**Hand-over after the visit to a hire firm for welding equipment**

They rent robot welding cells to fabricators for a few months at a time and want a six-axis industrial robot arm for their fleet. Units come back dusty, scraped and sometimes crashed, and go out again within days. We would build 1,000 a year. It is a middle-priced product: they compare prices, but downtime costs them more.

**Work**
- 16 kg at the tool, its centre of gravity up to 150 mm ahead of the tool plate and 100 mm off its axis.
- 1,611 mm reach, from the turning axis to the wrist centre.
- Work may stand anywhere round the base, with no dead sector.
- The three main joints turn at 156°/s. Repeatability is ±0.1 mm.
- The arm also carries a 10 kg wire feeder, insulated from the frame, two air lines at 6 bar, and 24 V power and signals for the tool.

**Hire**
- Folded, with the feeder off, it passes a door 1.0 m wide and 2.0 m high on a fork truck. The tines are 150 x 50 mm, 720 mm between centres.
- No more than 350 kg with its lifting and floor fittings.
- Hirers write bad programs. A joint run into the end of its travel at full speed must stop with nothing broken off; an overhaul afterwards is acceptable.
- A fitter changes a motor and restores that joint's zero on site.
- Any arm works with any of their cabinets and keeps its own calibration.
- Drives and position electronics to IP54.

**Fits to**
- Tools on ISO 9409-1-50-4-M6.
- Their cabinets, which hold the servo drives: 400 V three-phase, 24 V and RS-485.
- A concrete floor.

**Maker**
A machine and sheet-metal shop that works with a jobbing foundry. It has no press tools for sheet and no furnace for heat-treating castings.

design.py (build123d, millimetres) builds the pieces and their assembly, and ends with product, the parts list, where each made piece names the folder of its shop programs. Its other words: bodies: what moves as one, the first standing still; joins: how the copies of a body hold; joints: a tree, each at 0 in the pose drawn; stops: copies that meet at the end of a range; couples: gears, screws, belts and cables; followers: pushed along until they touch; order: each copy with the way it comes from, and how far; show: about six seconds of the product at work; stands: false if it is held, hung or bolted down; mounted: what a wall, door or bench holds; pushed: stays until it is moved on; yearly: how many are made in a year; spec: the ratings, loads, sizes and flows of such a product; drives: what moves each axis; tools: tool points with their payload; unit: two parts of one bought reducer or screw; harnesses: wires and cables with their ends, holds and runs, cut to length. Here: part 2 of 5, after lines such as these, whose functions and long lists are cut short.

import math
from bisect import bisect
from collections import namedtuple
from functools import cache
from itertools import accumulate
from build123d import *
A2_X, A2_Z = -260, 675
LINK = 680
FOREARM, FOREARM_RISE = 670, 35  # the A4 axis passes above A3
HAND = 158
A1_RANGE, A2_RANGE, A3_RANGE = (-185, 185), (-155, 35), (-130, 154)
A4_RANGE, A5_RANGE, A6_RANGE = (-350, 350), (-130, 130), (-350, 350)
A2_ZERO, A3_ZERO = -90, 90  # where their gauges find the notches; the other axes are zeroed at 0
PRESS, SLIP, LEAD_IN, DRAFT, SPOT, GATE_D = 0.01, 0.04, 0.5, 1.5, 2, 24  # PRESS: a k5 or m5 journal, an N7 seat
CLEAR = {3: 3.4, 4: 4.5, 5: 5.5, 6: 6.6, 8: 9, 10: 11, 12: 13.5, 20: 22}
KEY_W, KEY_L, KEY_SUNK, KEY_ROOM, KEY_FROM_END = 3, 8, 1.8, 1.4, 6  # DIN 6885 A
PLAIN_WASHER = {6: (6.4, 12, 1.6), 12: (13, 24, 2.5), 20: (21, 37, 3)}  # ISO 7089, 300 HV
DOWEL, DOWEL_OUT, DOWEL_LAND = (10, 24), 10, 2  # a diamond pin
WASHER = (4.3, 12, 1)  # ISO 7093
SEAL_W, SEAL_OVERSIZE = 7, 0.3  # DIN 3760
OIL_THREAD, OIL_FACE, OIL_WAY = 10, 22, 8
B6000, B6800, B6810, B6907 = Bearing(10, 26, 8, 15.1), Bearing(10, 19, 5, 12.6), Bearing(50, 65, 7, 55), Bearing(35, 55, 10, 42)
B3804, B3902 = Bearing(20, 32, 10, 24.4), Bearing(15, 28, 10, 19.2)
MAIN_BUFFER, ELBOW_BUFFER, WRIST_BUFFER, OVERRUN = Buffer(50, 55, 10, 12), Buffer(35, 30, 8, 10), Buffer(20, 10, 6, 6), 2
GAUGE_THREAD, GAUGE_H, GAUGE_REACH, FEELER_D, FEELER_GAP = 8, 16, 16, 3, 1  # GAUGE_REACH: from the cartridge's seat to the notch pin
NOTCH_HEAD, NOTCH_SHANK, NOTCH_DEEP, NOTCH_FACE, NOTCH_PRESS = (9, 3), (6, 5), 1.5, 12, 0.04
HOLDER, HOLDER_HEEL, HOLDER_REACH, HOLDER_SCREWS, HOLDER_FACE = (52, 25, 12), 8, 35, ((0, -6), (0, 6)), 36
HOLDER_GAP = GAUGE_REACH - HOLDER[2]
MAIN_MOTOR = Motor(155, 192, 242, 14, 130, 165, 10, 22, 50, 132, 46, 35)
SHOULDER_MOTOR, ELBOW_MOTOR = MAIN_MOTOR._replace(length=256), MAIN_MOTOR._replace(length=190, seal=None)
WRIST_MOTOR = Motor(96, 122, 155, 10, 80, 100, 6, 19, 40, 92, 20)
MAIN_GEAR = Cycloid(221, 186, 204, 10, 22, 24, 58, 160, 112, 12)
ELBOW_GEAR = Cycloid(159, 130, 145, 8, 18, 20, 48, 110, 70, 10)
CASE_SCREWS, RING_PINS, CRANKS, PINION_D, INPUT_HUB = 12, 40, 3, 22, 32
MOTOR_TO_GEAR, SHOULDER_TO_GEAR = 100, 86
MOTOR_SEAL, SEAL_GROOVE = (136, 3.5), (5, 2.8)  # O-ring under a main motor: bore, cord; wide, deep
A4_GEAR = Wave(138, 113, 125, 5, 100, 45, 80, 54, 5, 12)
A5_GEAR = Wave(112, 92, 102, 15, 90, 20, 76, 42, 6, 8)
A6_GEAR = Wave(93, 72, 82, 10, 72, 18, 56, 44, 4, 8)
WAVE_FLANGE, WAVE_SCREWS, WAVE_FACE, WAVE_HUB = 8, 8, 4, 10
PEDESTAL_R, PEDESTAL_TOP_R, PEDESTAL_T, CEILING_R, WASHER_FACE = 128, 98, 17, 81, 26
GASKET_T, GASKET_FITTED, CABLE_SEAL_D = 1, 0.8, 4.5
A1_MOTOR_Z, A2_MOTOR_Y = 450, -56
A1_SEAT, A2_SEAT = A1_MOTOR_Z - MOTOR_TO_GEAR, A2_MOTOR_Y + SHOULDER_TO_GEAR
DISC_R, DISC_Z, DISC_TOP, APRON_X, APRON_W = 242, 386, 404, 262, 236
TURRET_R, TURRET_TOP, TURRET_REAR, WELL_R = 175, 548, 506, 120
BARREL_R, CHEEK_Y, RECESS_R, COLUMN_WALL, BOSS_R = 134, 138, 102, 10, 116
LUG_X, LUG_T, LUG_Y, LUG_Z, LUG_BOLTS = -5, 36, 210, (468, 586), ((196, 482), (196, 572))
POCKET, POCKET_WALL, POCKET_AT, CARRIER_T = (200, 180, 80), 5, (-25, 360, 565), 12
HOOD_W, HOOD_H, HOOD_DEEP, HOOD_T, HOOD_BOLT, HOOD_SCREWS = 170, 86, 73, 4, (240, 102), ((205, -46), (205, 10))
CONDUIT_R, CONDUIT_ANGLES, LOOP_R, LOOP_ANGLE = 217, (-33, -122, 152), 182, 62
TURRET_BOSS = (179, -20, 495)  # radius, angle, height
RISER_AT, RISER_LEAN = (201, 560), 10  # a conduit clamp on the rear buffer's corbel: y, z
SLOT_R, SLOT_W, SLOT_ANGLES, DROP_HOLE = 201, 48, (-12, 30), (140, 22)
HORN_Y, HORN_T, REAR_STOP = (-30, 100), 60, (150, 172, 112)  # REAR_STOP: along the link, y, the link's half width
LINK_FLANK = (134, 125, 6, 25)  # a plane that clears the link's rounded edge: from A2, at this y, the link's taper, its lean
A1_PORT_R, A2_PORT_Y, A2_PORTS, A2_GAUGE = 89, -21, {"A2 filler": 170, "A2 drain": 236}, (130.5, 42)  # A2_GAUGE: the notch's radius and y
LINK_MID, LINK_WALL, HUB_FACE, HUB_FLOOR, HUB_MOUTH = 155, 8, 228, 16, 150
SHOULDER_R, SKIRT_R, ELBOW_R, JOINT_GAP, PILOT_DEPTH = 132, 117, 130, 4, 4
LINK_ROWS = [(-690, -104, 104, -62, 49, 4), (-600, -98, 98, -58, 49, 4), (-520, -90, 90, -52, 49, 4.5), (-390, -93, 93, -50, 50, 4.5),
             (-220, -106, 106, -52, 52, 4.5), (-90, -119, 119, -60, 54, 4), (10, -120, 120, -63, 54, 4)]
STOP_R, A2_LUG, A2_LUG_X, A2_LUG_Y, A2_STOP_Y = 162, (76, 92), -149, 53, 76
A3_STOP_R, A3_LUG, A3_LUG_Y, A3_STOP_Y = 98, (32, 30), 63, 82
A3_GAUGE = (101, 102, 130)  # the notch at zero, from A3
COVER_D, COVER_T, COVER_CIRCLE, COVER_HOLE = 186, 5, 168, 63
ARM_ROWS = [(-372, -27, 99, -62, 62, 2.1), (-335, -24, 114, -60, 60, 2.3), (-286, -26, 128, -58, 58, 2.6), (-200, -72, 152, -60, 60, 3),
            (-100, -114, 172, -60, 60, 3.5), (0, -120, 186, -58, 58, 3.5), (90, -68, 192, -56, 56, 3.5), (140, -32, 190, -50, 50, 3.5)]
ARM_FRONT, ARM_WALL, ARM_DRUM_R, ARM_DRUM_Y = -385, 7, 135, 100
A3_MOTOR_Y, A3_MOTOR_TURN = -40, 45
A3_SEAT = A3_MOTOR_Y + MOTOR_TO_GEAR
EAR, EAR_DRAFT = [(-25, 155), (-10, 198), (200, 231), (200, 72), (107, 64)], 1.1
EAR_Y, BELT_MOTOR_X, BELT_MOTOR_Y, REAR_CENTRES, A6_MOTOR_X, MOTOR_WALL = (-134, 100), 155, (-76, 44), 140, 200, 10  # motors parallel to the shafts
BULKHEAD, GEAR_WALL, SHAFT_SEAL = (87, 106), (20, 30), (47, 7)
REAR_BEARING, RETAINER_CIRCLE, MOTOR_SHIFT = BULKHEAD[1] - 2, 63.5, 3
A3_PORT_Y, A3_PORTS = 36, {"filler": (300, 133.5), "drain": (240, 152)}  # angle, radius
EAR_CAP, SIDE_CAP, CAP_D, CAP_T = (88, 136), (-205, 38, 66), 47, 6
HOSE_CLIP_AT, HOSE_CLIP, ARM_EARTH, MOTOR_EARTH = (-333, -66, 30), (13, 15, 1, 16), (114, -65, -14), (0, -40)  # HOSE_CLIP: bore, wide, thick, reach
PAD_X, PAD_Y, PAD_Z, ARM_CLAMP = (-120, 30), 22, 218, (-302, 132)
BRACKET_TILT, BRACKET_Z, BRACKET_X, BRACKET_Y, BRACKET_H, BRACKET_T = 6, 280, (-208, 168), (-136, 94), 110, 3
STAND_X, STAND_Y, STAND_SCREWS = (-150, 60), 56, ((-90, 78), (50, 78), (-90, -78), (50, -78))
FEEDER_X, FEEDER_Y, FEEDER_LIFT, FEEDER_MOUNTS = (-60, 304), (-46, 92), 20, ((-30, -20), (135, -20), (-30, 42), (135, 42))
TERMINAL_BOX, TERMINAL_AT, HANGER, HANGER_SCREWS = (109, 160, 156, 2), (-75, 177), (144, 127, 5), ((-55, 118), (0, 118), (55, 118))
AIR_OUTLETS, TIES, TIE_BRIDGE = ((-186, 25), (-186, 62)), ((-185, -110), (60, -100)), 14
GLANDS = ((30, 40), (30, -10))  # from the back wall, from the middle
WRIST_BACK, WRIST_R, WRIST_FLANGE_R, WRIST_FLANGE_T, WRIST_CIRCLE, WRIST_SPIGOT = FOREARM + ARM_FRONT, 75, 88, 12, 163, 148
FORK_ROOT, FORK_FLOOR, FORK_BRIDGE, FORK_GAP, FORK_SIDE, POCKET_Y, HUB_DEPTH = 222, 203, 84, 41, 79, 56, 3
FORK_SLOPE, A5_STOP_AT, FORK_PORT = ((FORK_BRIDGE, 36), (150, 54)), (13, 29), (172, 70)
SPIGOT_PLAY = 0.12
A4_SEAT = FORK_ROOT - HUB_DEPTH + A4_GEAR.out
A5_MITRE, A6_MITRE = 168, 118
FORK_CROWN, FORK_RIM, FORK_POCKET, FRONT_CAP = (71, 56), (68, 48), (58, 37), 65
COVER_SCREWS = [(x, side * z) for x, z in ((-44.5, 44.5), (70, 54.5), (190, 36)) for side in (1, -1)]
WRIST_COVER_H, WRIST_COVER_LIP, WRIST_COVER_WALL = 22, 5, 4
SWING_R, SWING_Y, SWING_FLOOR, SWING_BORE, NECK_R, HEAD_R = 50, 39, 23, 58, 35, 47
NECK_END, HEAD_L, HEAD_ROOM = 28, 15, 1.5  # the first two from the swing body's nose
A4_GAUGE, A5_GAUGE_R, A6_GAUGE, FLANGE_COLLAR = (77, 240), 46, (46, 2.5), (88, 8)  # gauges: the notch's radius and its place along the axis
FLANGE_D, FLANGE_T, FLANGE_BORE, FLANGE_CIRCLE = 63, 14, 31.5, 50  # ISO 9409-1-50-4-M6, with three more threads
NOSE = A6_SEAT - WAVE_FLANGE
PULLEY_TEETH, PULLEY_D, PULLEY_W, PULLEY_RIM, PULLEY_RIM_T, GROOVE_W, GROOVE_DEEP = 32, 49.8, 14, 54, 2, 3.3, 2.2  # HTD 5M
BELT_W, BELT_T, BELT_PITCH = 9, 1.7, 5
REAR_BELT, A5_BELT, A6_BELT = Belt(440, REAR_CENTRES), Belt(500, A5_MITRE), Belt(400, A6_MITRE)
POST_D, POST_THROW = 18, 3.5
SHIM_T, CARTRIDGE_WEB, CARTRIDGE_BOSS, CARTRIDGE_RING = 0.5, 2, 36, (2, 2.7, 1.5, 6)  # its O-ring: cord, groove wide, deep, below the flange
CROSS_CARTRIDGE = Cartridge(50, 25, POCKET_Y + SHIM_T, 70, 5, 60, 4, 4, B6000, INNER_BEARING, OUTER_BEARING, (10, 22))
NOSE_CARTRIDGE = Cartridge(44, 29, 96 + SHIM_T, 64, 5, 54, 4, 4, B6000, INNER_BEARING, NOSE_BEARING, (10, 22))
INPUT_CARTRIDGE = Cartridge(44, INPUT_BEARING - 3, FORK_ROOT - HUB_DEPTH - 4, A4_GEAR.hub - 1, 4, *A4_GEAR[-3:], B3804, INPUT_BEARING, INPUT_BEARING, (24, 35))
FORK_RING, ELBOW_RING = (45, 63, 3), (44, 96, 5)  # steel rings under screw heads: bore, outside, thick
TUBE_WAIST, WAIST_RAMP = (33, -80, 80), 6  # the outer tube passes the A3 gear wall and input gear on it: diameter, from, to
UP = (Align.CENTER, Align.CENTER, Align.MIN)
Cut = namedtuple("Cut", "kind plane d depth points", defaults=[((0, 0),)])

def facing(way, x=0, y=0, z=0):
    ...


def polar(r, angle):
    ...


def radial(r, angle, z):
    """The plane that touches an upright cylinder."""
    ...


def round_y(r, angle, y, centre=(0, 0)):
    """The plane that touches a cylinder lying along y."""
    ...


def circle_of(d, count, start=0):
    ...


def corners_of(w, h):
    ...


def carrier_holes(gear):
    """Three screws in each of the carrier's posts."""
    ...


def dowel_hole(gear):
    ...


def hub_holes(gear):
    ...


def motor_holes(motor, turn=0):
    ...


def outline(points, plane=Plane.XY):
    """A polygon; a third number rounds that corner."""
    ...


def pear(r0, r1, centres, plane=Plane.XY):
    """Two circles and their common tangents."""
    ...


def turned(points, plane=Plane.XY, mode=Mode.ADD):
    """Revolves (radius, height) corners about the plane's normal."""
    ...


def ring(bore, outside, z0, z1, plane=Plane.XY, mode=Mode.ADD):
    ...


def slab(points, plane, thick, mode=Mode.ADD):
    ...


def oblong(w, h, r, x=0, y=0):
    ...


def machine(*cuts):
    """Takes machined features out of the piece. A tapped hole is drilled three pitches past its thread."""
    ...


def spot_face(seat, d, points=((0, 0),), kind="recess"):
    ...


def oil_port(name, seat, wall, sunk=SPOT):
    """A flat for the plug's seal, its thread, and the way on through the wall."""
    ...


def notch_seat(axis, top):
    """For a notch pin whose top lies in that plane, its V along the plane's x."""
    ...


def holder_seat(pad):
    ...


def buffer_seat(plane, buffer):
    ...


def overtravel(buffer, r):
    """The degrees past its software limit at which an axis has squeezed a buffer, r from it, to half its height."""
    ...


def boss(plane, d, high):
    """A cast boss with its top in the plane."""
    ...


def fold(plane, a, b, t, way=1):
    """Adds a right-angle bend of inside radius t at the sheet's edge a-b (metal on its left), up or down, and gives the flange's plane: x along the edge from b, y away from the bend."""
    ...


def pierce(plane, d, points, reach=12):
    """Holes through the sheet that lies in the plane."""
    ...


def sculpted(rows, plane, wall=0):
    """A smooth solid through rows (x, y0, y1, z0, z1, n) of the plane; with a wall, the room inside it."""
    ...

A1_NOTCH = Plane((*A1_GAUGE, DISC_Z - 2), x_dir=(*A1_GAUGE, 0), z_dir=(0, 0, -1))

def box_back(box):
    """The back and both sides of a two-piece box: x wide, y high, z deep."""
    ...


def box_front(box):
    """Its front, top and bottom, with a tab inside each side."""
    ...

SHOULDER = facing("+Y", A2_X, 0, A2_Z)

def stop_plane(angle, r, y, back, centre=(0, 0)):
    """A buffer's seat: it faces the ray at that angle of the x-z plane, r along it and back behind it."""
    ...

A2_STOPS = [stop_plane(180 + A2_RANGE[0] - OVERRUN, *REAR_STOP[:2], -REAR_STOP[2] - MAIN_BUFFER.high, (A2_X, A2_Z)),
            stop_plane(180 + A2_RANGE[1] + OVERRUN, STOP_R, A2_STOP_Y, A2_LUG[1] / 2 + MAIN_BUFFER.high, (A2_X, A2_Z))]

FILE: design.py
COLUMN_CUTS = {
    "A1 case seat": Cut("seat", facing("-Z", z=A1_SEAT), MAIN_GEAR.pilot, 38),
    "A1 case screws": Cut("tap", facing("-Z", z=A1_SEAT), 10, 24, circle_of(MAIN_GEAR.circle, CASE_SCREWS, 15)),
    "A1 motor seat": Cut("seat", facing("+Z", z=A1_MOTOR_Z), MAIN_MOTOR.spigot, 30),
    "A1 motor seal": Cut("groove", facing("+Z", z=A1_MOTOR_Z), MOTOR_SEAL[0] + SEAL_GROOVE[0], SEAL_GROOVE[1]),
    "A1 motor screws": Cut("tap", facing("+Z", z=A1_MOTOR_Z), 10, 18, motor_holes(MAIN_MOTOR)),
    "A2 case seat": Cut("seat", SHOULDER.offset(A2_SEAT), MAIN_GEAR.pilot, 38),
    "A2 case screws": Cut("tap", SHOULDER.offset(A2_SEAT), 10, 24, circle_of(MAIN_GEAR.circle, CASE_SCREWS, 15)),
    "A2 motor seat": Cut("seat", facing("-Y", A2_X, A2_MOTOR_Y, A2_Z), MAIN_MOTOR.spigot, 30),
    "A2 motor seal": Cut("groove", facing("-Y", A2_X, A2_MOTOR_Y, A2_Z), MOTOR_SEAL[0] + SEAL_GROOVE[0], SEAL_GROOVE[1]),
    "A2 motor screws": Cut("tap", facing("-Y", A2_X, A2_MOTOR_Y, A2_Z), 10, 18, motor_holes(MAIN_MOTOR)),
    "pocket bolts": Cut("tap", facing("+X", LUG_X), 12, 22, [(side * y, z) for side in (-1, 1) for y, z in LUG_BOLTS]),
    "hood bolts": Cut("tap", facing("+Z", z=DISC_TOP), 8, 21, [(HOOD_BOLT[0], side * HOOD_BOLT[1]) for side in (-1, 1)]),
    "conduit clamps": Cut("tap", facing("+Z", z=DISC_TOP), 6, 21, [polar(CONDUIT_R, a) for a in CONDUIT_ANGLES]),
    "loop clamp": Cut("tap", facing("-Z", z=DISC_Z), 6, 12, [polar(LOOP_R, -LOOP_ANGLE)]),
    **notch_seat("A1", A1_NOTCH),
    # Filler and vent of A1 lie in the motor's machined seat, above the oil, which covers the input gears.
    "A1 oil ways": Cut("drill", facing("+Z", z=A1_MOTOR_Z), OIL_WAY, 34, circle_of(2 * A1_PORT_R, 2, 90)),
    "A1 oil plugs": Cut("tap", facing("+Z", z=A1_MOTOR_Z), OIL_THREAD, 11, circle_of(2 * A1_PORT_R, 2, 90)),
    **{title: cut for name, angle in A2_PORTS.items() for title, cut in oil_port(name, round_y(BARREL_R - SPOT, angle, A2_PORT_Y, (A2_X, A2_Z)), 18).items()},
    **holder_seat(round_y(A2_GAUGE[0] + HOLDER_GAP, 180, A2_GAUGE[1] - HOLDER_REACH, (A2_X, A2_Z))),
    "riser clamp": Cut("tap", facing("+Y", A2_STOPS[0].origin.X, *RISER_AT), 6, 12),
    "spare thread": Cut("tap", radial(*TURRET_BOSS), 6, 10),
    "rear buffer": buffer_seat(A2_STOPS[0], MAIN_BUFFER),
    "front buffer": buffer_seat(A2_STOPS[1], MAIN_BUFFER),
}


def turret(inset):
    """The round body over A1, its roof falling to the rear."""
    top = TURRET_TOP - inset
    with BuildPart() as body:
        with BuildSketch(Plane.XY.offset(DISC_TOP)):
            Circle(TURRET_R + 2 - inset)
        extrude(amount=top - DISC_TOP + 10, taper=DRAFT)
        with BuildSketch(Plane.XZ):
            with BuildLine():
                roof = Line((-200, top), (50, top))
                fall = TangentArc(roof @ 1, (185, TURRET_REAR - inset), tangent=(1, 0))
                Polyline(fall @ 1, (185, top + 20), (-200, top + 20), roof @ 0)
            make_face()
        extrude(amount=200, both=True, mode=Mode.SUBTRACT)
        fillet([e for e in body.edges() if e.bounding_box().min.Z > DISC_TOP + 1 and e.geom_type != GeomType.LINE], 20 - inset)
    return body.part


def cheek(inset):
    """Sweeps from the turret's roof up round the shoulder barrel."""
    r, lean = BARREL_R - inset, math.tan(math.radians(DRAFT))
    rim = [Vector(A2_X, A2_Z) + polar(r, a) for a in (245, 140, 36)]
    with BuildPart() as body:
        with BuildSketch(Plane.XZ):
            with BuildLine():
                barrel = ThreePointArc(*rim)
                back = TangentArc(rim[2], (105, 534 - inset), tangent=barrel % 1)
                chin = TangentArc(rim[0], (-60, 470 + inset), tangent=-(barrel % 0))
                Polyline(back @ 1, (105, 470 + inset), chin @ 1)
            make_face()
        extrude(amount=CHEEK_Y + 20, both=True)
        for side in (-1, 1):
            split(bisect_by=Plane((0, side * (CHEEK_Y - inset), TURRET_TOP), z_dir=(0, -side, -lean)))
        fillet([e for e in body.edges() if e.geom_type != GeomType.LINE], 22 - inset)
    return body.part


def link_sweep(grow):
    """What the link arm and its skirt need of the cheek's far side. Two bevels let it squeeze either buffer to half its height."""
    seat = A2_STOPS[0].offset(REAR_STOP[2] + MAIN_BUFFER.high - BARREL_R - 2 - grow)
    r, y, taper, lean = LINK_FLANK
    with BuildPart() as sweep_room:
        slab([(-400, -230), (400, -230), (400, 400), (-400, 400)], seat, 400)
        for limit, way in zip(A2_RANGE, (-1, 1)):
            flank = stop_plane(180 + limit + way * (overtravel(MAIN_BUFFER, REAR_STOP[0]) - taper), 0, y, way * r, (A2_X, A2_Z))
            slab(oblong(200, 600, 0), Plane(flank.location * Rot(0, lean, 0)).offset(-grow), 100)
        split(bisect_by=facing("+Y", y=A2_SEAT - grow))
    return sweep_room.part


def rear_post():
    """A corbel beside the cheek, which leads the blow on the rear buffer into the turret's wall."""
    x, y, z = A2_STOPS[0].origin
    with BuildPart() as post:
        turned([(0, LUG_Z[0]), (12, LUG_Z[0]), (MAIN_BUFFER.d / 2 + 2, TURRET_TOP + 4), (MAIN_BUFFER.d / 2 + 2, z + 15), (0, z + 15)], facing("+Z", x, y))
        split(bisect_by=A2_STOPS[0], keep=Keep.BOTTOM)
    return post.part


def horn():
    """Carries the front buffer: a web under the barrel, and a head in the way of the link's lug."""
    r = MAIN_BUFFER.d / 2 + 3
    side = Plane(A2_STOPS[1].origin, x_dir=A2_STOPS[1].y_dir, z_dir=(0, 1, 0)).offset(-A2_STOP_Y)
    slab([(r, 0), (r, -HORN_T, 10), (-r, -HORN_T), (-175, -28), (-60, 20), (-r, 0)], side.offset(HORN_Y[0]), A2_SEAT - HORN_Y[0] - 4)
    slab([(-r, 0), (-r, -HORN_T, 10), (r, -HORN_T, 10), (r, 0)], side.offset(HORN_Y[0]), HORN_Y[1] - HORN_Y[0])


@cache
def column_body():
    with BuildPart() as body:
        add(cheek(0))
        add(turret(0))
        add(link_sweep(0), mode=Mode.SUBTRACT)
        with BuildSketch(Plane.XY.offset(DISC_Z)):
            Circle(DISC_R)
            with Locations((APRON_X / 2, 0)):
                RectangleRounded(APRON_X, APRON_W, 18)
        disc = extrude(amount=DISC_TOP - DISC_Z, taper=2 * DRAFT, mode=Mode.PRIVATE)
        add(disc.solid().fillet(3, disc.edges().group_by(Axis.Z)[-1]))
        turned([(0, A1_SEAT), (BOSS_R - 1.2, A1_SEAT), (BOSS_R, DISC_Z), (0, DISC_Z)])
        for side in (-1, 1):
            root = CHEEK_Y - 8  # in the cheek's wall, since the lugs rise above the turret's roof
            slab(oblong(LUG_Y - root, LUG_Z[1] - LUG_Z[0], 8, side * (LUG_Y + root) / 2, sum(LUG_Z) / 2), facing("+X", LUG_X), -LUG_T)
        horn()
        add(rear_post())
        boss(COLUMN_CUTS["holder face"].plane, HOLDER_FACE - 4, 6)
        for name in ("riser clamp", "spare thread"):
            boss(COLUMN_CUTS[name].plane, 24, 12)
    return body.part


def gear_room(seat, wide, reach):
    """The oil room from a main reducer's seat to its motor, as cast."""
    case, motor, wall = MAIN_GEAR.pilot / 2 - 3, MAIN_MOTOR.spigot / 2 - 3, 28
    turned([(0, 0), (case, 0), (case, -32), (wide, -40, 6), (wide, wall - reach, 6), (motor, wall - reach), (motor, -reach), (0, -reach)], seat)


@cache
def column_rooms():
    with BuildPart() as rooms:
        add(cheek(COLUMN_WALL))
        add(turret(COLUMN_WALL))
        add(link_sweep(COLUMN_WALL + 4), mode=Mode.SUBTRACT)
        ring(0, 2 * BARREL_R - 6, -200, 200, SHOULDER, Mode.SUBTRACT)
        split(bisect_by=facing("+X", A2_X + 45))
        turned([(0, DISC_TOP), (BOSS_R - 4, DISC_TOP), (RECESS_R, A1_MOTOR_Z), (0, A1_MOTOR_Z)], mode=Mode.SUBTRACT)
        ring(0, 24, -2 * COLUMN_WALL, 0, COLUMN_CUTS["spare thread"].plane, Mode.SUBTRACT)
        ring(0, 2 * WELL_R, A1_MOTOR_Z + 20, A2_Z + BARREL_R)
        gear_room(facing("-Z", z=A1_SEAT), 96, MOTOR_TO_GEAR)
        gear_room(SHOULDER.offset(A2_SEAT), BARREL_R - 16, SHOULDER_TO_GEAR)
        turned([(0, A2_MOTOR_Y), (RECESS_R, A2_MOTOR_Y), (RECESS_R + 4, -CHEEK_Y - 10), (0, -CHEEK_Y - 10)], SHOULDER)
        with BuildSketch(Plane.XY.offset(DISC_Z)):  # cable ways through the disc
            with BuildLine(mode=Mode.PRIVATE):
                way = CenterArc((0, 0), SLOT_R, SLOT_ANGLES[0], SLOT_ANGLES[1] - SLOT_ANGLES[0])
            SlotArc(way, SLOT_W)
            with Locations(DROP_HOLE):
                Circle(19)
        extrude(amount=DISC_TOP - DISC_Z, dir=(0, 0, 1))
    return rooms.part


def make_column():
    with BuildPart() as column:
        add(column_body())
        add(column_rooms(), mode=Mode.SUBTRACT)
        machine(*COLUMN_CUTS.values())
    return column.part


HOOD_TAPS = Cut("tap", facing("+Z", z=HOOD_H), 6, HOOD_T, HOOD_SCREWS)  # for a second dress pack's clamp


def make_cable_hood():
    t, x, y, ear = HOOD_T, HOOD_W / 2, HOOD_H - 2 * HOOD_T, APRON_W / 2 - 3
    wall = facing("-X", APRON_X)
    with BuildPart() as hood:
        slab([(-ear, -2 * t), (-ear, -22), (-x, -36), (-x, -y), (x, -y), (x, -36), (ear, -22), (ear, -2 * t)], wall, t)
        slab([(0, 0), (HOOD_W, 0), (HOOD_W, HOOD_DEEP, 8), (0, HOOD_DEEP, 8)], fold(wall, (-x, -y), (x, -y), t), t)
        for a, b in ((ear, x + 4), (-x - 4, -ear)):
            slab([(0, 0), (a - b, 0), (a - b, 28, 6), (0, 28, 6)], fold(wall, (a, -2 * t), (b, -2 * t), t), t)
        pierce(Plane.XY, CLEAR[8], COLUMN_CUTS["hood bolts"].points)
        machine(HOOD_TAPS)
    return hood.part


def make_fork_pocket():
    length, w, h = POCKET
    with BuildPart() as pocket:
        with BuildSketch(Plane.YZ):
            RectangleRounded(w, h, 2 * POCKET_WALL)
            RectangleRounded(w - 2 * POCKET_WALL, h - 2 * POCKET_WALL, POCKET_WALL, mode=Mode.SUBTRACT)
        extrude(amount=length / 2, both=True)
    return pocket.part


def make_pocket_carrier():
    inner, under = POCKET_AT[1] - POCKET[1] / 2, POCKET_AT[2] - POCKET[2] / 2
    root, tip = TURRET_R + 4, inner + POCKET[1] - 20
    with BuildPart() as carrier:
        slab([(root, LUG_Z[0] - 1, 6), (inner + 40, LUG_Z[0] - 1, 30), (tip, under - 22, 6), (tip, under), (inner, under, 6), (inner, LUG_Z[1] + 2), (root, LUG_Z[1] + 2, 6)], Plane.XY, CARRIER_T)
        pierce(Plane.XY, CLEAR[12], LUG_BOLTS, 2 * CARRIER_T)
    return carrier.part


# ================================================================ link arm
A2_FLOOR, A3_FLOOR = A2_SEAT + MAIN_GEAR.out, A3_SEAT + ELBOW_GEAR.out
HUBS = [(0, 0), (-LINK, 0)]
LINK_CUTS = {
    "A2 carrier seat": Cut("seat", facing("-Y", 0, A2_FLOOR - PILOT_DEPTH), MAIN_GEAR.carrier, PILOT_DEPTH),
    "A3 carrier seat": Cut("seat", facing("-Y", -LINK, A3_FLOOR - PILOT_DEPTH), ELBOW_GEAR.carrier, PILOT_DEPTH),
    "A2 carrier screws": Cut("drill", facing("-Y", 0, A2_FLOOR), CLEAR[12], HUB_FLOOR + SPOT, carrier_holes(MAIN_GEAR)),
    "A3 carrier screws": Cut("drill", facing("-Y", -LINK, A3_FLOOR), CLEAR[10], HUB_FLOOR + SPOT, carrier_holes(ELBOW_GEAR)),
    "A2 screw faces": spot_face(facing("+Y", 0, A2_FLOOR + HUB_FLOOR), WASHER_FACE, carrier_holes(MAIN_GEAR), "spot"),
    "A3 ring face": Cut("recess", facing("+Y", -LINK, A3_FLOOR + HUB_FLOOR + SPOT), ELBOW_RING[1] + 8, SPOT),
    "A2 dowel": Cut("ream", facing("-Y", 0, A2_FLOOR), DOWEL[0], HUB_FLOOR + SPOT + 1, dowel_hole(MAIN_GEAR)),
    "A3 dowel": Cut("ream", facing("-Y", -LINK, A3_FLOOR), DOWEL[0], HUB_FLOOR + SPOT + 1, dowel_hole(ELBOW_GEAR)),
    "cover screws": Cut("tap", facing("+Y", 0, HUB_FACE), 5, 9, [(x + u, v) for x, _ in HUBS for u, v in circle_of(COVER_CIRCLE, 4, 45)]),
    **holder_seat(facing("-Y", A3_GAUGE[0] - HOLDER_REACH - LINK, A3_GAUGE[1] + GAUGE_REACH, A3_GAUGE[2])),
    **notch_seat("A2", round_y(A2_GAUGE[0], 180 - A2_ZERO, A2_GAUGE[1])),
}


@cache
def link_body():
    with BuildPart() as body:
        add(sculpted(LINK_ROWS, facing("-Y", y=LINK_MID)))
        for (x, _), r, face in zip(HUBS, (SHOULDER_R, ELBOW_R), (A2_SEAT + JOINT_GAP, A3_FLOOR - PILOT_DEPTH)):
            turned([(0, face), (r - 4, face, 4), (r, LINK_MID), (r - 3, HUB_FACE - 6, 22), (COVER_D / 2 + 2, HUB_FACE), (0, HUB_FACE)], facing("+Y", x))
        for x, (w, h), tip in ((A2_LUG_X, A2_LUG, A2_LUG_Y), (A3_STOP_R - LINK, A3_LUG, A3_LUG_Y)):
            with BuildSketch(facing("-Y", x, LINK_MID - 40)):
                RectangleRounded(w + 2, h + 2, w / 5)
            lug = extrude(amount=LINK_MID - 40 - tip, taper=DRAFT, mode=Mode.PRIVATE)
            add(lug.solid().fillet(4, lug.edges().group_by(Axis.Y)[0]))
        pad = LINK_CUTS["holder face"].plane
        loft([outline(oblong(24 + grow, 44 + grow, 11 + grow / 2, 0, -8), pad.offset(-down)) for down, grow in ((0, 0), (LINK_MID - pad.origin.Y, 3))])
        ring(0, GATE_D, SHOULDER_R - 4, SHOULDER_R + 0.5, facing("+X", y=LINK_MID))  # what is left of the gate
        turned([(0, A2_SEAT), (SKIRT_R + 2, A2_SEAT), (SKIRT_R, A2_FLOOR + 2, 4), (90, A2_FLOOR + 2), (88, A2_FLOOR - PILOT_DEPTH), (0, A2_FLOOR - PILOT_DEPTH)], facing("+Y"), Mode.SUBTRACT)
    return body.part


@cache
def link_room():
    mouth = HUB_MOUTH / 2
    with BuildPart() as room:
        add(sculpted(LINK_ROWS, facing("-Y", y=LINK_MID), LINK_WALL))
        ring(0, ELBOW_GEAR.carrier + 30, 0, A3_FLOOR + HUB_FLOOR + SPOT, facing("+Y", -LINK), Mode.SUBTRACT)
        for (x, _), r, floor in zip(HUBS, (SHOULDER_R, ELBOW_R), (A2_FLOOR + HUB_FLOOR + SPOT, A3_FLOOR + HUB_FLOOR + SPOT)):
            inside = r - LINK_WALL - 2
            turned([(0, floor), (mouth, floor), (inside, floor - 4, 8), (inside, HUB_FACE - 17, 16), (mouth, HUB_FACE - 16), (mouth, HUB_FACE), (0, HUB_FACE)], facing("+Y", x))
    return room.part


def make_link_arm():
    with BuildPart() as link:
        add(link_body())
        add(link_room(), mode=Mode.SUBTRACT)
        machine(*LINK_CUTS.values())
    return link.part


HOLDER_TOP = facing("+Z", z=HOLDER[2])
HOLDER_CUTS = {"screws": Cut("drill", HOLDER_TOP, CLEAR[5], HOLDER[2], HOLDER_SCREWS), "gauge": Cut("tap", HOLDER_TOP, GAUGE_THREAD, HOLDER[2], [(HOLDER_REACH, 0)])}


def make_gauge_holder():
    with BuildPart() as holder:
        with Locations((HOLDER[0] / 2 - HOLDER_HEEL, 0)):
            Box(*HOLDER, align=UP)
        machine(*HOLDER_CUTS.values())
    return holder.part


NOTCH_R = (NOTCH_SHANK[0] + NOTCH_PRESS) / 2
NOTCH_PIN = [(0, -NOTCH_SHANK[1]), (NOTCH_R - LEAD_IN, -NOTCH_SHANK[1]), (NOTCH_R, LEAD_IN - NOTCH_SHANK[1]), (NOTCH_R, 0), (NOTCH_HEAD[0] / 2, 0), (NOTCH_HEAD[0] / 2, NOTCH_HEAD[1]), (0, NOTCH_HEAD[1])]


def make_notch_pin():
    """A probe on the cartridge presses the feeler on this pin; the axis is at zero where the feeler stands deepest in the V."""
    with BuildPart() as pin:
        turned(NOTCH_PIN)
        slab([(0, -NOTCH_DEEP), (NOTCH_DEEP, 0), (-NOTCH_DEEP, 0)], facing("+X", -NOTCH_HEAD[0], 0, NOTCH_HEAD[1]), 2 * NOTCH_HEAD[0], Mode.SUBTRACT)
    return pin.part


ELBOW_RING_HOLES = Cut("drill", facing("+Z", z=ELBOW_RING[2]), CLEAR[ELBOW_GEAR.out_screw], ELBOW_RING[2], carrier_holes(ELBOW_GEAR))
FORK_RING_HOLES = Cut("drill", facing("+Z", z=FORK_RING[2]), CLEAR[A4_GEAR.out_screw], FORK_RING[2], hub_holes(A4_GEAR))


def make_screw_ring(size, holes):
    """Spreads the preload of a reducer's output screws on the casting."""
    with BuildPart() as piece:
        ring(*size[:2], 0, size[2])
        machine(holes)
    return piece.part


def make_hub_cover():
    with BuildPart() as cover:
        ring(COVER_HOLE, COVER_D, 0, COVER_T)
        pierce(Plane.XY, CLEAR[5], circle_of(COVER_CIRCLE, 4, 45))
    return cover.part


# ================================================================ arm housing
SHAFT_LINE = facing("+X", z=FOREARM_RISE)
BELT_MOTORS = [(y, FOREARM_RISE + math.sqrt(REAR_CENTRES**2 - y**2)) for y in BELT_MOTOR_Y]
A3_STOPS = [Plane(stop_plane(way * OVERRUN - limit, A3_STOP_R, A3_STOP_Y, way * (A3_LUG[1] / 2 + ELBOW_BUFFER.high)).location * Rot(0, DRAFT, 0)) for limit, way in zip(A3_RANGE, (1, -1))]
A3_NOTCH = Plane(Rot(0, A3_ZERO, 0) * Plane(A3_GAUGE, x_dir=(A3_GAUGE[0], 0, A3_GAUGE[2]), z_dir=(0, 1, 0)).location)

ARM_CUTS = {
    "case seat": Cut("seat", facing("+Y", y=A3_SEAT), ELBOW_GEAR.pilot, A3_SEAT - GEAR_WALL[1]),
    "seal seat": Cut("seat", facing("+Y", y=GEAR_WALL[1]), *SHAFT_SEAL),
    "input bore": Cut("recess", facing("+Y", y=GEAR_WALL[1] - SHAFT_SEAL[1]), INPUT_HUB + 6, 4),
    "case screws": Cut("tap", facing("+Y", y=A3_SEAT), 8, 17, circle_of(ELBOW_GEAR.circle, CASE_SCREWS, 15)),
    "A3 motor seat": Cut("seat", facing("-Y", y=A3_MOTOR_Y), ELBOW_MOTOR.spigot, 18),
    "A3 motor seal": Cut("groove", facing("-Y", y=A3_MOTOR_Y), MOTOR_SEAL[0] + SEAL_GROOVE[0], SEAL_GROOVE[1]),
    "A3 motor screws": Cut("tap", facing("-Y", y=A3_MOTOR_Y), 10, 21, motor_holes(ELBOW_MOTOR, A3_MOTOR_TURN)),
    "side cap": Cut("seat", facing("-Y", SIDE_CAP[0], -SIDE_CAP[2], SIDE_CAP[1]), CAP_D, 18),
    "left cap": Cut("seat", facing("-Y", EAR_CAP[0], EAR_Y[0], EAR_CAP[1]), CAP_D, 10),
    "right cap": Cut("seat", facing("+Y", EAR_CAP[0], EAR_Y[1], EAR_CAP[1]), CAP_D, 10),
    # The belt motors slide up in these seats, on their slotted flanges, to tension their belts.
    "belt motor seats": Cut("seat", facing("+X", BELT_MOTOR_X), WRIST_MOTOR.spigot + 0.5, MOTOR_WALL + 1, [(y, z + side * MOTOR_SHIFT) for y, z in BELT_MOTORS for side in (-1, 1)]),
    "belt motor screws": Cut("tap", facing("+X", BELT_MOTOR_X), 6, 12, [(y + u, z + v) for y, z in BELT_MOTORS for u, v in motor_holes(WRIST_MOTOR)]),
    "A6 motor seat": Cut("seat", SHAFT_LINE.offset(A6_MOTOR_X), WRIST_MOTOR.spigot, 17),
    "A6 motor screws": Cut("tap", SHAFT_LINE.offset(A6_MOTOR_X), 6, 12, motor_holes(WRIST_MOTOR)),
    "retainer face": Cut("recess", SHAFT_LINE.offset(BULKHEAD[1]), RETAINER_CIRCLE + WASHER[1] + 0.5, BULKHEAD[1] - REAR_BEARING),
    "bearing seat": Cut("seat", SHAFT_LINE.offset(REAR_BEARING), B6907.outside - PRESS, B6907.width),
    "retainer screws": Cut("tap", SHAFT_LINE.offset(REAR_BEARING), 4, 9, circle_of(RETAINER_CIRCLE, 3, 30)),
    "wrist seat": Cut("seat", facing("-X", ARM_FRONT, 0, FOREARM_RISE), WRIST_SPIGOT, 5),
    "wrist screws": Cut("tap", facing("-X", ARM_FRONT, 0, FOREARM_RISE), 6, 15, circle_of(WRIST_CIRCLE, 8, 22.5)),
    "stand screws": Cut("tap", facing("+Z", z=PAD_Z), 8, 15, [(x, side * PAD_Y) for x in PAD_X for side in (-1, 1)]),
    "clamp": Cut("tap", facing("+Z", ARM_CLAMP[0], 0, ARM_CLAMP[1]), 6, 12),
    "hose clip": Cut("tap", facing("-Y", *HOSE_CLIP_AT), 6, 9),
    "earth": Cut("tap", facing("-Y", *ARM_EARTH), 5, 9),
    "lower buffer": buffer_seat(A3_STOPS[1], ELBOW_BUFFER),
    "upper buffer": buffer_seat(A3_STOPS[0], ELBOW_BUFFER),
    **{title: cut for name, (angle, r) in A3_PORTS.items() for title, cut in oil_port(name, round_y(r, angle, A3_PORT_Y), r - ELBOW_GEAR.pilot / 2 + 1, 3).items()},
    **notch_seat("A3", A3_NOTCH),
}


def ears(inset):
    """The wedge that carries the two belt motors, drafted to both sides."""
    def side(y):
        less = inset + abs(y) * math.tan(math.radians(EAR_DRAFT))
        with BuildSketch(facing("-Y", y=y)) as sketch:
            Polygon(*EAR[::-1], align=None)
            if less:
                offset(amount=-less, kind=Kind.INTERSECTION)
            fillet(sketch.vertices(), 19 - less)
        return sketch.sketch

    with BuildPart() as wedge:
        for y, end in zip(EAR_Y, (0, -1)):
            half = loft([side(0), side(y - math.copysign(inset, y))], ruled=True, mode=Mode.PRIVATE)
            add(half.solid().fillet(14 - inset, half.edges().group_by(Axis.Y)[end]))
        split(bisect_by=facing("-X", BELT_MOTOR_X))
    return wedge.part


def belt_wells(r, x0, x1):
    for y, z in BELT_MOTORS:
        along = Plane((x0, 0, FOREARM_RISE), x_dir=(0, y, z - FOREARM_RISE), z_dir=(1, 0, 0))
        extrude(pear(r, r, REAR_CENTRES, along), x1 - x0, dir=(1, 0, 0))


def buffer_web():
    """One solid block between the two A3 buffers."""
    with BuildPart() as web:
        turned([(85, A3_SEAT - 6), (ARM_DRUM_R - 6, A3_SEAT - 6), (ARM_DRUM_R - 6, ARM_DRUM_Y), (86, ARM_DRUM_Y)], facing("+Y"))
        for stop in A3_STOPS:
            split(bisect_by=stop, keep=Keep.BOTTOM)
    return web.part


@cache
def arm_body():
    with BuildPart() as body:
        add(ears(0))
        belt_wells(46, BULKHEAD[1] - ARM_WALL, BELT_MOTOR_X)
        loft([outline(oblong(w, w, 16), SHAFT_LINE.offset(x)) for x, w in ((BULKHEAD[1] + 4, 122), (A6_MOTOR_X, 108))])
        turned([(0, A3_MOTOR_Y), (RECESS_R + 10, A3_MOTOR_Y), (ARM_DRUM_R - 1, -22, 24), (ARM_DRUM_R, 0), (ARM_DRUM_R - 2.5, ARM_DRUM_Y), (0, ARM_DRUM_Y)], facing("+Y"))
        add(sculpted(ARM_ROWS, Plane.XZ))
        turned([(0, ARM_FRONT), (WRIST_FLANGE_R, ARM_FRONT), (WRIST_FLANGE_R, ARM_FRONT + 24, 5), (50, ARM_FRONT + 42), (0, ARM_FRONT + 42)], SHAFT_LINE)
        for x in PAD_X:
            loft([outline(oblong(w, 2 * PAD_Y + w, w / 2 - 1, x), Plane.XY.offset(z)) for z, w in ((140, 40), (PAD_Z, 26))])
        turned([(0, -25), (20, -25), (15, 0), (0, 0)], ARM_CUTS["clamp"].plane)
        turned([(0, -20), (38, -20), (30, 0), (0, 0)], ARM_CUTS["side cap"].plane)
        turned([(0, A3_MOTOR_Y), (RECESS_R - 3, A3_MOTOR_Y), (RECESS_R, EAR_Y[0] - 1), (0, EAR_Y[0] - 1)], facing("+Y"), Mode.SUBTRACT)
        turned([(0, A3_SEAT), (84, A3_SEAT), (88, A3_SEAT - 5), (ARM_DRUM_R - 12, A3_SEAT - 5, 4), (ARM_DRUM_R - 10, ARM_DRUM_Y), (0, ARM_DRUM_Y)], facing("+Y"), Mode.SUBTRACT)
        add(buffer_web())
        for name in ("hose clip", "earth"):
            boss(ARM_CUTS[name].plane, 18, 10)
        for name, (_, r) in A3_PORTS.items():
            root = Plane((0, 0, 0), x_dir=ARM_CUTS[name].plane.z_dir, z_dir=(0, 1, 0))
            extrude(outline(oblong(40, OIL_FACE + 8, 5, r + SPOT - 19), root), A3_SEAT - 8, taper=DRAFT)
        reach = math.hypot(A3_GAUGE[0], A3_GAUGE[2])
        ear = Plane((0, ARM_DRUM_Y, 0), x_dir=A3_NOTCH.x_dir, z_dir=(0, -1, 0))
        slab([(ARM_DRUM_R - 8, -26), (reach + 22, 0, 9), (ARM_DRUM_R - 8, 26)], ear, 14)
    return body.part


@cache
def arm_room():
    back = BELT_MOTOR_X - MOTOR_WALL
    with BuildPart() as room:
        add(sculpted(ARM_ROWS, Plane.XZ, ARM_WALL))
        split(bisect_by=facing("-X", ARM_ROWS[-1][0] - ARM_WALL))
        turned([(0, -24), (ARM_DRUM_R - 10, -24, 16), (ARM_DRUM_R - 10, A3_SEAT - 14, 5), (0, A3_SEAT - 14)], facing("+Y"))
        add(ears(MOTOR_WALL - 1))
        split(bisect_by=facing("-X", back))
        turned([(0, -23), (RECESS_R + 5, -23, 6), (RECESS_R + 9, EAR_Y[0] - 1), (0, EAR_Y[0] - 1)], facing("+Y"), Mode.SUBTRACT)
        turned([(0, GEAR_WALL[0]), (82, GEAR_WALL[0], 8), (84, A3_SEAT - 15), (ARM_DRUM_R - 2, A3_SEAT - 15, 6), (ARM_DRUM_R - 2, ARM_DRUM_Y + 8), (0, ARM_DRUM_Y + 8)], facing("+Y"), Mode.SUBTRACT)
        slab(oblong(150, 160, 10, 0, -35), SHAFT_LINE.offset(BULKHEAD[0]), BULKHEAD[1] - BULKHEAD[0], Mode.SUBTRACT)
        for name, (_, r) in A3_PORTS.items():
            ring(0, OIL_FACE + 2, ELBOW_GEAR.pilot / 2 - r, 0, ARM_CUTS[name].plane, Mode.SUBTRACT)
        belt_wells(36, BULKHEAD[1], back)
        loft([outline(oblong(w, w, 14), SHAFT_LINE.offset(x)) for x, w in ((BULKHEAD[1] + 12, 103), (A6_MOTOR_X - 16, 94))])
        turned([(0, BULKHEAD[0] - 8), (26, BULKHEAD[0] - 8), (26, BULKHEAD[1]), (40, BULKHEAD[1]), (40, A6_MOTOR_X - 20), (37, A6_MOTOR_X - 20), (37, A6_MOTOR_X), (0, A6_MOTOR_X)], SHAFT_LINE)
        ring(0, 100, ARM_FRONT, ARM_FRONT + 20, SHAFT_LINE)
    return room.part


def make_arm_housing():
    with BuildPart() as arm:
        add(arm_body())
        add(arm_room(), mode=Mode.SUBTRACT)
        machine(*ARM_CUTS.values())
    return arm.part


TILTED = Rot(0, -BRACKET_TILT, 0)
STAND_NUTS = Cut("clinch", Plane(TILTED * Pos(0, 0, BRACKET_Z)), 6, BRACKET_T, STAND_SCREWS)


def make_bracket_stand():
    t, (x0, x1), floor = BRACKET_T, STAND_X, Plane.XY.offset(PAD_Z)
    tilt = math.radians(BRACKET_TILT)
    with BuildPart() as stand:
        slab([(x0, 2 * t - STAND_Y), (x1, 2 * t - STAND_Y), (x1, STAND_Y - 2 * t), (x0, STAND_Y - 2 * t)], floor, t)
        for a, b, y in ((x0, x1, 2 * t - STAND_Y), (x1, x0, STAND_Y - 2 * t)):
            wall = fold(floor, (a, y), (b, y), t)
            at_b, at_a = ((BRACKET_Z - 2 * t) / math.cos(tilt) + x * math.tan(tilt) - PAD_Z - 2 * t for x in (b, a))
            slab([(0, 0), (x1 - x0, 0), (x1 - x0, at_a), (0, at_b)], wall, t)
            edge = (x1 - x0) / math.cos(tilt)
            slab([(0, 0), (edge, 0), (edge, 32, 6), (0, 32, 6)], fold(wall, (x1 - x0, at_a), (0, at_b), t, -1), t)
        pierce(floor, CLEAR[8], ARM_CUTS["stand screws"].points)
        machine(STAND_NUTS)
    return stand.part


BRACKET_NUTS = Cut("clinch", facing("-Y", TERMINAL_AT[0], BRACKET_Y[0], TERMINAL_AT[1] - BRACKET_Z), 5, BRACKET_T, HANGER_SCREWS)


def make_equipment_bracket():
    t, (x0, x1), y0, y1 = BRACKET_T, BRACKET_X, BRACKET_Y[0] + 2 * BRACKET_T, BRACKET_Y[1]
    length, high, beak = x1 - x0, BRACKET_H - 4 * t, 14
    with BuildPart() as bracket:
        slab([(x0, y0), (x1, y0), (x1, y1, 10), (x0, y1, 10)], Plane.XY, t)
        wall = fold(Plane.XY, (x0, y0), (x1, y0), t)
        slab([(0, 0), (length, 0), (length, high), (-beak, high), (-beak, high - 6), (0, high - 8)], wall, t)
        slab([(0, 0), (length + beak, 0), (length + beak, 18, 5), (0, 18, 5)], fold(wall, (length, high), (-beak, high), t), t)
        pierce(Plane.XY, CLEAR[6], [*STAND_SCREWS, *FEEDER_MOUNTS, *[(x, y + side * TIE_BRIDGE / 2) for x, y in TIES for side in (-1, 1)]])
        pierce(Plane.XY, 14.3, AIR_OUTLETS)
        machine(BRACKET_NUTS)
    return bracket.part


def make_feeder_plate():
    """The insulated seat of a wire feeder."""
    t, (x0, x1), (y0, y1) = BRACKET_T, FEEDER_X, FEEDER_Y
    with BuildPart() as plate:
        slab([(x0, y0), (x1, y0), (x1, y1), (x0, y1)], Plane.XY, t)
        for a, b in (((x0, y0), (x1, y0)), ((x1, y1), (x0, y1))):  # both lips turn up, away from the earthed bracket
            slab([(0, 0), (x1 - x0, 0), (x1 - x0 - 8, 15, 6), (8, 15, 6)], fold(Plane.XY, a, b, t), t)
        pierce(Plane.XY, CLEAR[6], FEEDER_MOUNTS)
    return plate.part


BOX_TAPS = Cut("tap", Plane.XY, 4, HANGER[2], corners_of(132, 128))
STRIP_X = 10
STRIP_TAPS = Cut("tap", facing("+Z", STRIP_X), 4, HANGER[2], [(0, -45), (0, 45)])


def make_box_hanger():
    wide, top, t = HANGER
    foot = 8 - TERMINAL_BOX[2] / 2
    with BuildPart() as hanger:
        slab(oblong(wide, top - foot, 5, 0, (top + foot) / 2), Plane.XY, -t)
        pierce(Plane.XY, CLEAR[5], HANGER_SCREWS)
        machine(BOX_TAPS, STRIP_TAPS)
    return hanger.part


def make_terminal_box():
    wide = TERMINAL_BOX[1]
    with BuildPart() as box:
        box_back(TERMINAL_BOX)
        for taps in (BOX_TAPS, STRIP_TAPS):
            pierce(taps.plane, CLEAR[4], taps.points)
        pierce(facing("+X", -wide / 2), 16.3, [(y, z) for z, y in GLANDS])
    return box.part


def make_terminal_lid():
    with BuildPart() as lid:
        box_front(TERMINAL_BOX)
        pierce(facing("+Z", z=TERMINAL_BOX[0]), CLEAR[4], BOX_TAPS.points)
    return lid.part


# ================================================================ wrist
WRIST_HOUSING_CUTS = {
    "case screws": Cut("tap", facing("+Z", z=A4_SEAT), 5, 10, circle_of(A4_GEAR.circle, WAVE_SCREWS, 22.5)),
    "arm screws": Cut("drill", facing("+Z", z=WRIST_BACK), CLEAR[6], WRIST_FLANGE_T, circle_of(WRIST_CIRCLE, 8, 22.5)),
    **notch_seat("A4", radial(A4_GAUGE[0], 90, A4_GAUGE[1])),
}


def wrist_housing_profile():
    spigot, seat, room = (WRIST_SPIGOT - SPIGOT_PLAY) / 2, A4_GEAR.pilot / 2, A4_GEAR.flange / 2 + 0.5
    front, shoulder, back = FORK_ROOT + 2, WRIST_BACK - WRIST_FLANGE_T, WRIST_BACK + PILOT_DEPTH
    return [(WRIST_R - 10, front), (WRIST_R - 2, front), (WRIST_R, front + 2), (WRIST_R, shoulder), (WRIST_FLANGE_R - 1, shoulder), (WRIST_FLANGE_R, shoulder + 1),
            (WRIST_FLANGE_R, WRIST_BACK), (spigot, WRIST_BACK), (spigot, back - LEAD_IN), (spigot - LEAD_IN, back), (room, back), (room, A4_SEAT),
            (seat + LEAD_IN, A4_SEAT), (seat, A4_SEAT - LEAD_IN), (seat, A4_SEAT - 16), (WRIST_R - 10, A4_SEAT - 16)]


def make_wrist_housing():
    with BuildPart() as housing:
        turned(wrist_housing_profile())
        machine(*WRIST_HOUSING_CUTS.values())
    return housing.part


def cartridge_holes(cartridge, *xs):
    return [(x + u, v) for x in xs for u, v in circle_of(cartridge.circle, cartridge.count, 180 / cartridge.count)]


def belt_kink(belt):
    """The slope at which a roller on the middle of one span takes up the belt's spare length, and that roller's centre."""
    reach, half = (PULLEY_D + B3902.outside) / 2 + BELT_T, belt.centres / 2
    wanted = (belt.length - PULLEY_TEETH * BELT_PITCH) / 2 - half
    for tenths in range(300):
        slope = math.radians(tenths / 10)
        straight = (half - reach * math.sin(slope)) / math.cos(slope)
        if straight + reach * slope >= wanted:
            return tenths / 10, Vector(half, reach * math.cos(slope) - straight * math.sin(slope))


def post_screw(belt):
    x, y, _ = belt_kink(belt)[1]
    return [(x + POST_THROW, y)]


def a5_stop(side):
    """A buffer's seat on the slope above or below the fork's bridge."""
    start, end = (Vector(x, A5_STOP_AT[1], side * z) for x, z in FORK_SLOPE)
    along = (end - start).normalized()
    return Plane(start + along * A5_STOP_AT[0], x_dir=along, z_dir=along.cross(Vector(0, side, 0)))


FORK_CUTS = {
    "hub seat": Cut("seat", facing("+X", FORK_ROOT), A4_GEAR.hub, FORK_ROOT - INPUT_CARTRIDGE.seat),
    "input cartridge": Cut("seat", facing("+X", INPUT_CARTRIDGE.seat), INPUT_CARTRIDGE.d, INPUT_CARTRIDGE.seat - FORK_FLOOR + SPOT + 1),
    "hub screws": Cut("drill", facing("+X", INPUT_CARTRIDGE.seat), CLEAR[A4_GEAR.out_screw], INPUT_CARTRIDGE.seat - FORK_FLOOR + SPOT, hub_holes(A4_GEAR)),
    "ring face": spot_face(facing("-X", FORK_FLOOR), FORK_RING[1] + 2),
    "front cap": Cut("recess", facing("-X", FORK_BRIDGE), FRONT_CAP, 15),
    "case seat": Cut("seat", facing("+Y", y=POCKET_Y), A5_GEAR.pilot, POCKET_Y - FORK_GAP + 1),
    "case screws": Cut("tap", facing("+Y", y=POCKET_Y), 5, 10, circle_of(A5_GEAR.circle, WAVE_SCREWS, 22.5)),
    "A5 cartridge": Cut("seat", facing("+Y", A5_MITRE, POCKET_Y), CROSS_CARTRIDGE.d, 36),
    "A5 cartridge screws": Cut("tap", facing("+Y", y=POCKET_Y), 4, 8, cartridge_holes(CROSS_CARTRIDGE, A5_MITRE)),
    "A6 cartridge": Cut("seat", facing("-Y", A6_MITRE, -POCKET_Y), CROSS_CARTRIDGE.d, 36),
    "trunnion": Cut("seat", facing("-Y", 0, -POCKET_Y), CROSS_CARTRIDGE.d, POCKET_Y - FORK_GAP + 1),
    "A6 cartridge screws": Cut("tap", facing("-Y", y=-POCKET_Y), 4, 8, cartridge_holes(CROSS_CARTRIDGE, A6_MITRE, 0)),
    "A5 post": Cut("tap", facing("+Y", y=POCKET_Y), 4, 9, post_screw(A5_BELT)),
    "A6 post": Cut("tap", facing("-Y", y=-POCKET_Y), 4, 9, post_screw(A6_BELT)),
    "right cover screws": Cut("tap", facing("+Y", y=FORK_SIDE), 4, 8, COVER_SCREWS),
    "left cover screws": Cut("tap", facing("-Y", y=-FORK_SIDE), 4, 8, COVER_SCREWS),
    "A5 gauge": Cut("tap", facing("-Y", -A5_GAUGE_R, -POCKET_Y), GAUGE_THREAD, 12),
    "holder screws": holder_seat(facing("+Z", A4_GAUGE[1] - HOLDER_REACH, 0, A4_GAUGE[0] + HOLDER_GAP))["holder screws"],
    # Its oil plugs lie flush, and seal in their threads.
    **{name + part: Cut(kind, facing(way, FORK_PORT[0]).offset(FORK_PORT[1]), d, depth) for name, way in (("filler", "+Z"), ("drain", "-Z"))
       for part, kind, d, depth in ((" way", "drill", OIL_WAY, 32), ("", "tap", OIL_THREAD, 16))},
    "upper buffer": buffer_seat(a5_stop(1), WRIST_BUFFER),
    "lower buffer": buffer_seat(a5_stop(-1), WRIST_BUFFER),
}


@cache
def fork_body():
    with BuildPart() as body:
        loft([pear(*radii, A5_MITRE, facing("+Y", y=y)) for y, radii in ((-FORK_SIDE, FORK_RIM), (0, FORK_CROWN), (FORK_SIDE, FORK_RIM))])
        turned([(0, 135), (46, 135), (WRIST_R, 190, 60), (WRIST_R, FORK_ROOT + 10), (0, FORK_ROOT + 10)], facing("+X"))
        boss(FORK_CUTS["holder screws"].plane, 28, 10)
        split(bisect_by=facing("-X", FORK_ROOT))
        for side in (1, -1):
            loft([pear(*(r - less for r in FORK_POCKET), A5_MITRE, facing("+Y", y=side * y)) for y, less in ((POCKET_Y, 0.7), (FORK_SIDE, 0))], mode=Mode.SUBTRACT)
    return body.part


@cache
def fork_room():
    """The gap for the swing body, and the room of the mitre gears behind it."""
    head = [(0, NOSE - NECK_END - HEAD_ROOM), (NECK_R + HEAD_ROOM / 2, NOSE - NECK_END - HEAD_ROOM), (HEAD_R + HEAD_ROOM, NOSE - HEAD_L - HEAD_ROOM / 2, 3), (HEAD_R + HEAD_ROOM, NOSE), (0, NOSE)]
    turn = A5_RANGE[1] + overtravel(WRIST_BUFFER, math.hypot(a5_stop(1).origin.X, a5_stop(1).origin.Z))
    with BuildPart() as room:
        for side in (1, -1):  # scoops in the cheeks' edges and the slopes take the swing body's head while it squeezes a buffer
            turned(head, Plane(Rot(0, side * turn, 0) * facing("-X").location))
        add(fork_body(), mode=Mode.INTERSECT)
        upper = [*FORK_SLOPE, (FORK_SLOPE[1][0] + 8, 80), (-90, 80)]
        slab(upper + [(x, -z) for x, z in upper[::-1]], facing("+Y", y=-FORK_GAP), 2 * FORK_GAP)
        turned([(0, FORK_BRIDGE), (FRONT_CAP / 2 - 1, FORK_BRIDGE), (FRONT_CAP / 2 - 1, FORK_BRIDGE + 10), (42, 135, 10), (42, FORK_FLOOR - SPOT, 8), (0, FORK_FLOOR - SPOT)], facing("+X"))
    return room.part


def make_fork():
    with BuildPart() as fork:
        add(fork_body())
        add(fork_room(), mode=Mode.SUBTRACT)
        machine(*FORK_CUTS.values())
    return fork.part


WRIST_COVER_HOLES = Cut("drill", facing("-Z"), CLEAR[4], WRIST_COVER_LIP, COVER_SCREWS)


@cache
def wrist_cover_casting():
    with BuildPart() as casting:
        extrude(pear(*FORK_RIM, A5_MITRE), WRIST_COVER_LIP, taper=2 * DRAFT)
        for inset, mode in ((0, Mode.ADD), (WRIST_COVER_WALL, Mode.SUBTRACT)):
            dome = extrude(pear(*(r + 1 - inset for r in FORK_POCKET), A5_MITRE), WRIST_COVER_H - inset, taper=8, mode=Mode.PRIVATE)
            add(dome.solid().fillet(9 - inset, dome.edges().group_by(Axis.Z)[-1]), mode=mode)
    return casting.part


def make_wrist_cover():
    with BuildPart() as cover:
        add(wrist_cover_casting())
        machine(WRIST_COVER_HOLES)
    return cover.part


def make_wrist_gasket():
    with BuildPart() as gasket:
        extrude(pear(*FORK_RIM, A5_MITRE), GASKET_T)
        extrude(pear(*FORK_POCKET, A5_MITRE), GASKET_T, mode=Mode.SUBTRACT)
        pierce(Plane.XY, CLEAR[4], COVER_SCREWS)
    return gasket.part


TRUNNION_DEPTH, NOSE_FLOOR = SEAL_W + B6810.width, facing("-X", SHIM_T - NOSE_CARTRIDGE.seat)
SWING_CUTS = {
    "bearing seat": Cut("seat", facing("-Y", y=-SWING_Y), B6810.outside - PRESS, TRUNNION_DEPTH),
    "gear room": Cut("recess", facing("-Y", y=TRUNNION_DEPTH - SWING_Y), SWING_BORE, SWING_Y + SWING_FLOOR - TRUNNION_DEPTH),
    "screw heads": Cut("spot", facing("-Y", y=SWING_FLOOR), 13, 6 + PLAIN_WASHER[6][2], hub_holes(A5_GEAR)),
    "hub seat": Cut("seat", facing("+Y", y=SWING_Y), A5_GEAR.hub, HUB_DEPTH),
    "hub screws": Cut("drill", facing("+Y", y=SWING_Y - HUB_DEPTH), CLEAR[6], 6, hub_holes(A5_GEAR)),
    "case seat": Cut("seat", facing("-X", -NOSE), A6_GEAR.back_d, A6_GEAR.back),
    "flange room": Cut("recess", facing("-X", A6_GEAR.back - NOSE), NOSE_CARTRIDGE.flange + 1, NOSE - A6_GEAR.back + NOSE_FLOOR.origin.X),
    "cartridge": Cut("seat", NOSE_FLOOR, NOSE_CARTRIDGE.d, NOSE_CARTRIDGE.seat - SHIM_T - 18),
    "cartridge screws": Cut("tap", NOSE_FLOOR, 4, 8, cartridge_holes(NOSE_CARTRIDGE, 0)),
    "case screws": Cut("tap", facing("-X", -NOSE), 5, 9.5, circle_of(A6_GEAR.circle, WAVE_SCREWS, 22.5)),
    **notch_seat("A5", facing("-Y", -A5_GAUGE_R, GAUGE_REACH - POCKET_Y)),
    **holder_seat(Plane((FLANGE_T - HAND - A6_GAUGE[1] + HOLDER_REACH, -A6_GAUGE[0] - HOLDER_GAP, 0), x_dir=(-1, 0, 0), z_dir=(0, -1, 0))),
    **oil_port("filler", facing("+Z", z=SWING_R - SPOT), 20),
    **oil_port("drain", facing("-Z", z=SPOT - SWING_R), 20),
}


@cache
def swing_casting():
    with BuildPart() as casting:
        turned([(0, -SWING_Y), (SWING_R - 2, -SWING_Y, 5), (SWING_R, 0), (SWING_R - 2, SWING_Y, 5), (0, SWING_Y)], facing("+Y"))
        turned([(0, 20), (NECK_R, 20), (NECK_R, NOSE - NECK_END, 10), (HEAD_R, NOSE - HEAD_L, 3), (HEAD_R, NOSE), (0, NOSE)], facing("-X"))
        boss(facing("-Y", -A5_GAUGE_R, -SWING_Y), 17, 8)
        loft([outline(oblong(16 + grow, HOLDER[1] + grow, 0), SWING_CUTS["holder face"].plane.offset(-down)) for down, grow in ((0, 0), (9, 2))])
        for side in (1, -1):  # ears that meet the fork's buffers
            face = Plane(Rot(0, -side * (A5_RANGE[1] + OVERRUN), 0) * a5_stop(side).offset(WRIST_BUFFER.high).location)
            parting = Plane((face.origin.X, 0, face.origin.Z), x_dir=face.z_dir, z_dir=(0, 1, 0))
            lean = A5_STOP_AT[1] * math.tan(math.radians(DRAFT))
            extrude(outline(oblong(26, WRIST_BUFFER.d + 2, 3, 13 - lean), parting), SWING_Y, taper=DRAFT)
        split(bisect_by=facing("+X", -NOSE))
    return casting.part


def make_swing_body():
    with BuildPart() as swing:
        add(swing_casting())
        machine(*SWING_CUTS.values())
    return swing.part


TOOL_FLANGE = [(A6_GEAR.hub / 2, 0), (A6_GEAR.hub / 2, LEAD_IN - HUB_DEPTH), (A6_GEAR.hub / 2 + LEAD_IN, -HUB_DEPTH), (FLANGE_COLLAR[0] / 2, -HUB_DEPTH),
               (FLANGE_COLLAR[0] / 2, FLANGE_COLLAR[1]), (FLANGE_D / 2, FLANGE_COLLAR[1]), (FLANGE_D / 2, FLANGE_T - 1), (FLANGE_D / 2 - 1, FLANGE_T),
               (FLANGE_BORE / 2 + LEAD_IN, FLANGE_T), (FLANGE_BORE / 2, FLANGE_T - LEAD_IN), (FLANGE_BORE / 2, 0)]
FLANGE_FACE = facing("+Z", z=FLANGE_T)
FLANGE_CUTS = {"screw heads": Cut("spot", FLANGE_FACE, 7.5, 6, circle_of(A6_GEAR.out_circle, 8, 22.5)),
               "hub screws": Cut("drill", FLANGE_FACE, CLEAR[4], FLANGE_T, circle_of(A6_GEAR.out_circle, 8, 22.5)),
               "tool screws": Cut("tap", FLANGE_FACE, 6, 8, circle_of(FLANGE_CIRCLE, 8, -90)[1:]),
               "tool pin": Cut("ream", FLANGE_FACE, 6, 7, circle_of(FLANGE_CIRCLE, 8, -90)[:1]),
               **notch_seat("A6", radial(A6_GAUGE[0], 180, A6_GAUGE[1]))}


def make_tool_flange():
    with BuildPart() as flange:
        turned(TOOL_FLANGE)
        machine(*FLANGE_CUTS.values())
    return flange.part


# ================================================================ wrist drive
def keyway(bore, z0, z1, w=KEY_W, room=KEY_ROOM):
    with Locations((0, 0, z0)):
        Box(bore / 2 + room, w, z1 - z0, align=(Align.MIN, Align.CENTER, Align.MIN), mode=Mode.SUBTRACT)


def key_seats(d, places):
    """The floors of the key seats of a shaft along z."""
    return [Plane((d / 2 - KEY_SUNK, 0, z), x_dir=(0, 0, 1), z_dir=(1, 0, 0)) for z in places]


def spline_spans(shaft):
    (z0, z1), (front, rear) = shaft.span, shaft.splines
    return [(a, b) for a, b in ((z0, z0 + front), (z1, z1 - rear)) if a != b]


def waist_profile(shaft):
    if not shaft.waist:
        return []
    d, z0, z1 = shaft.waist
    return [(shaft.stock / 2, z0 - WAIST_RAMP), (d / 2, z0), (d / 2, z1), (shaft.stock / 2, z1 + WAIST_RAMP)]
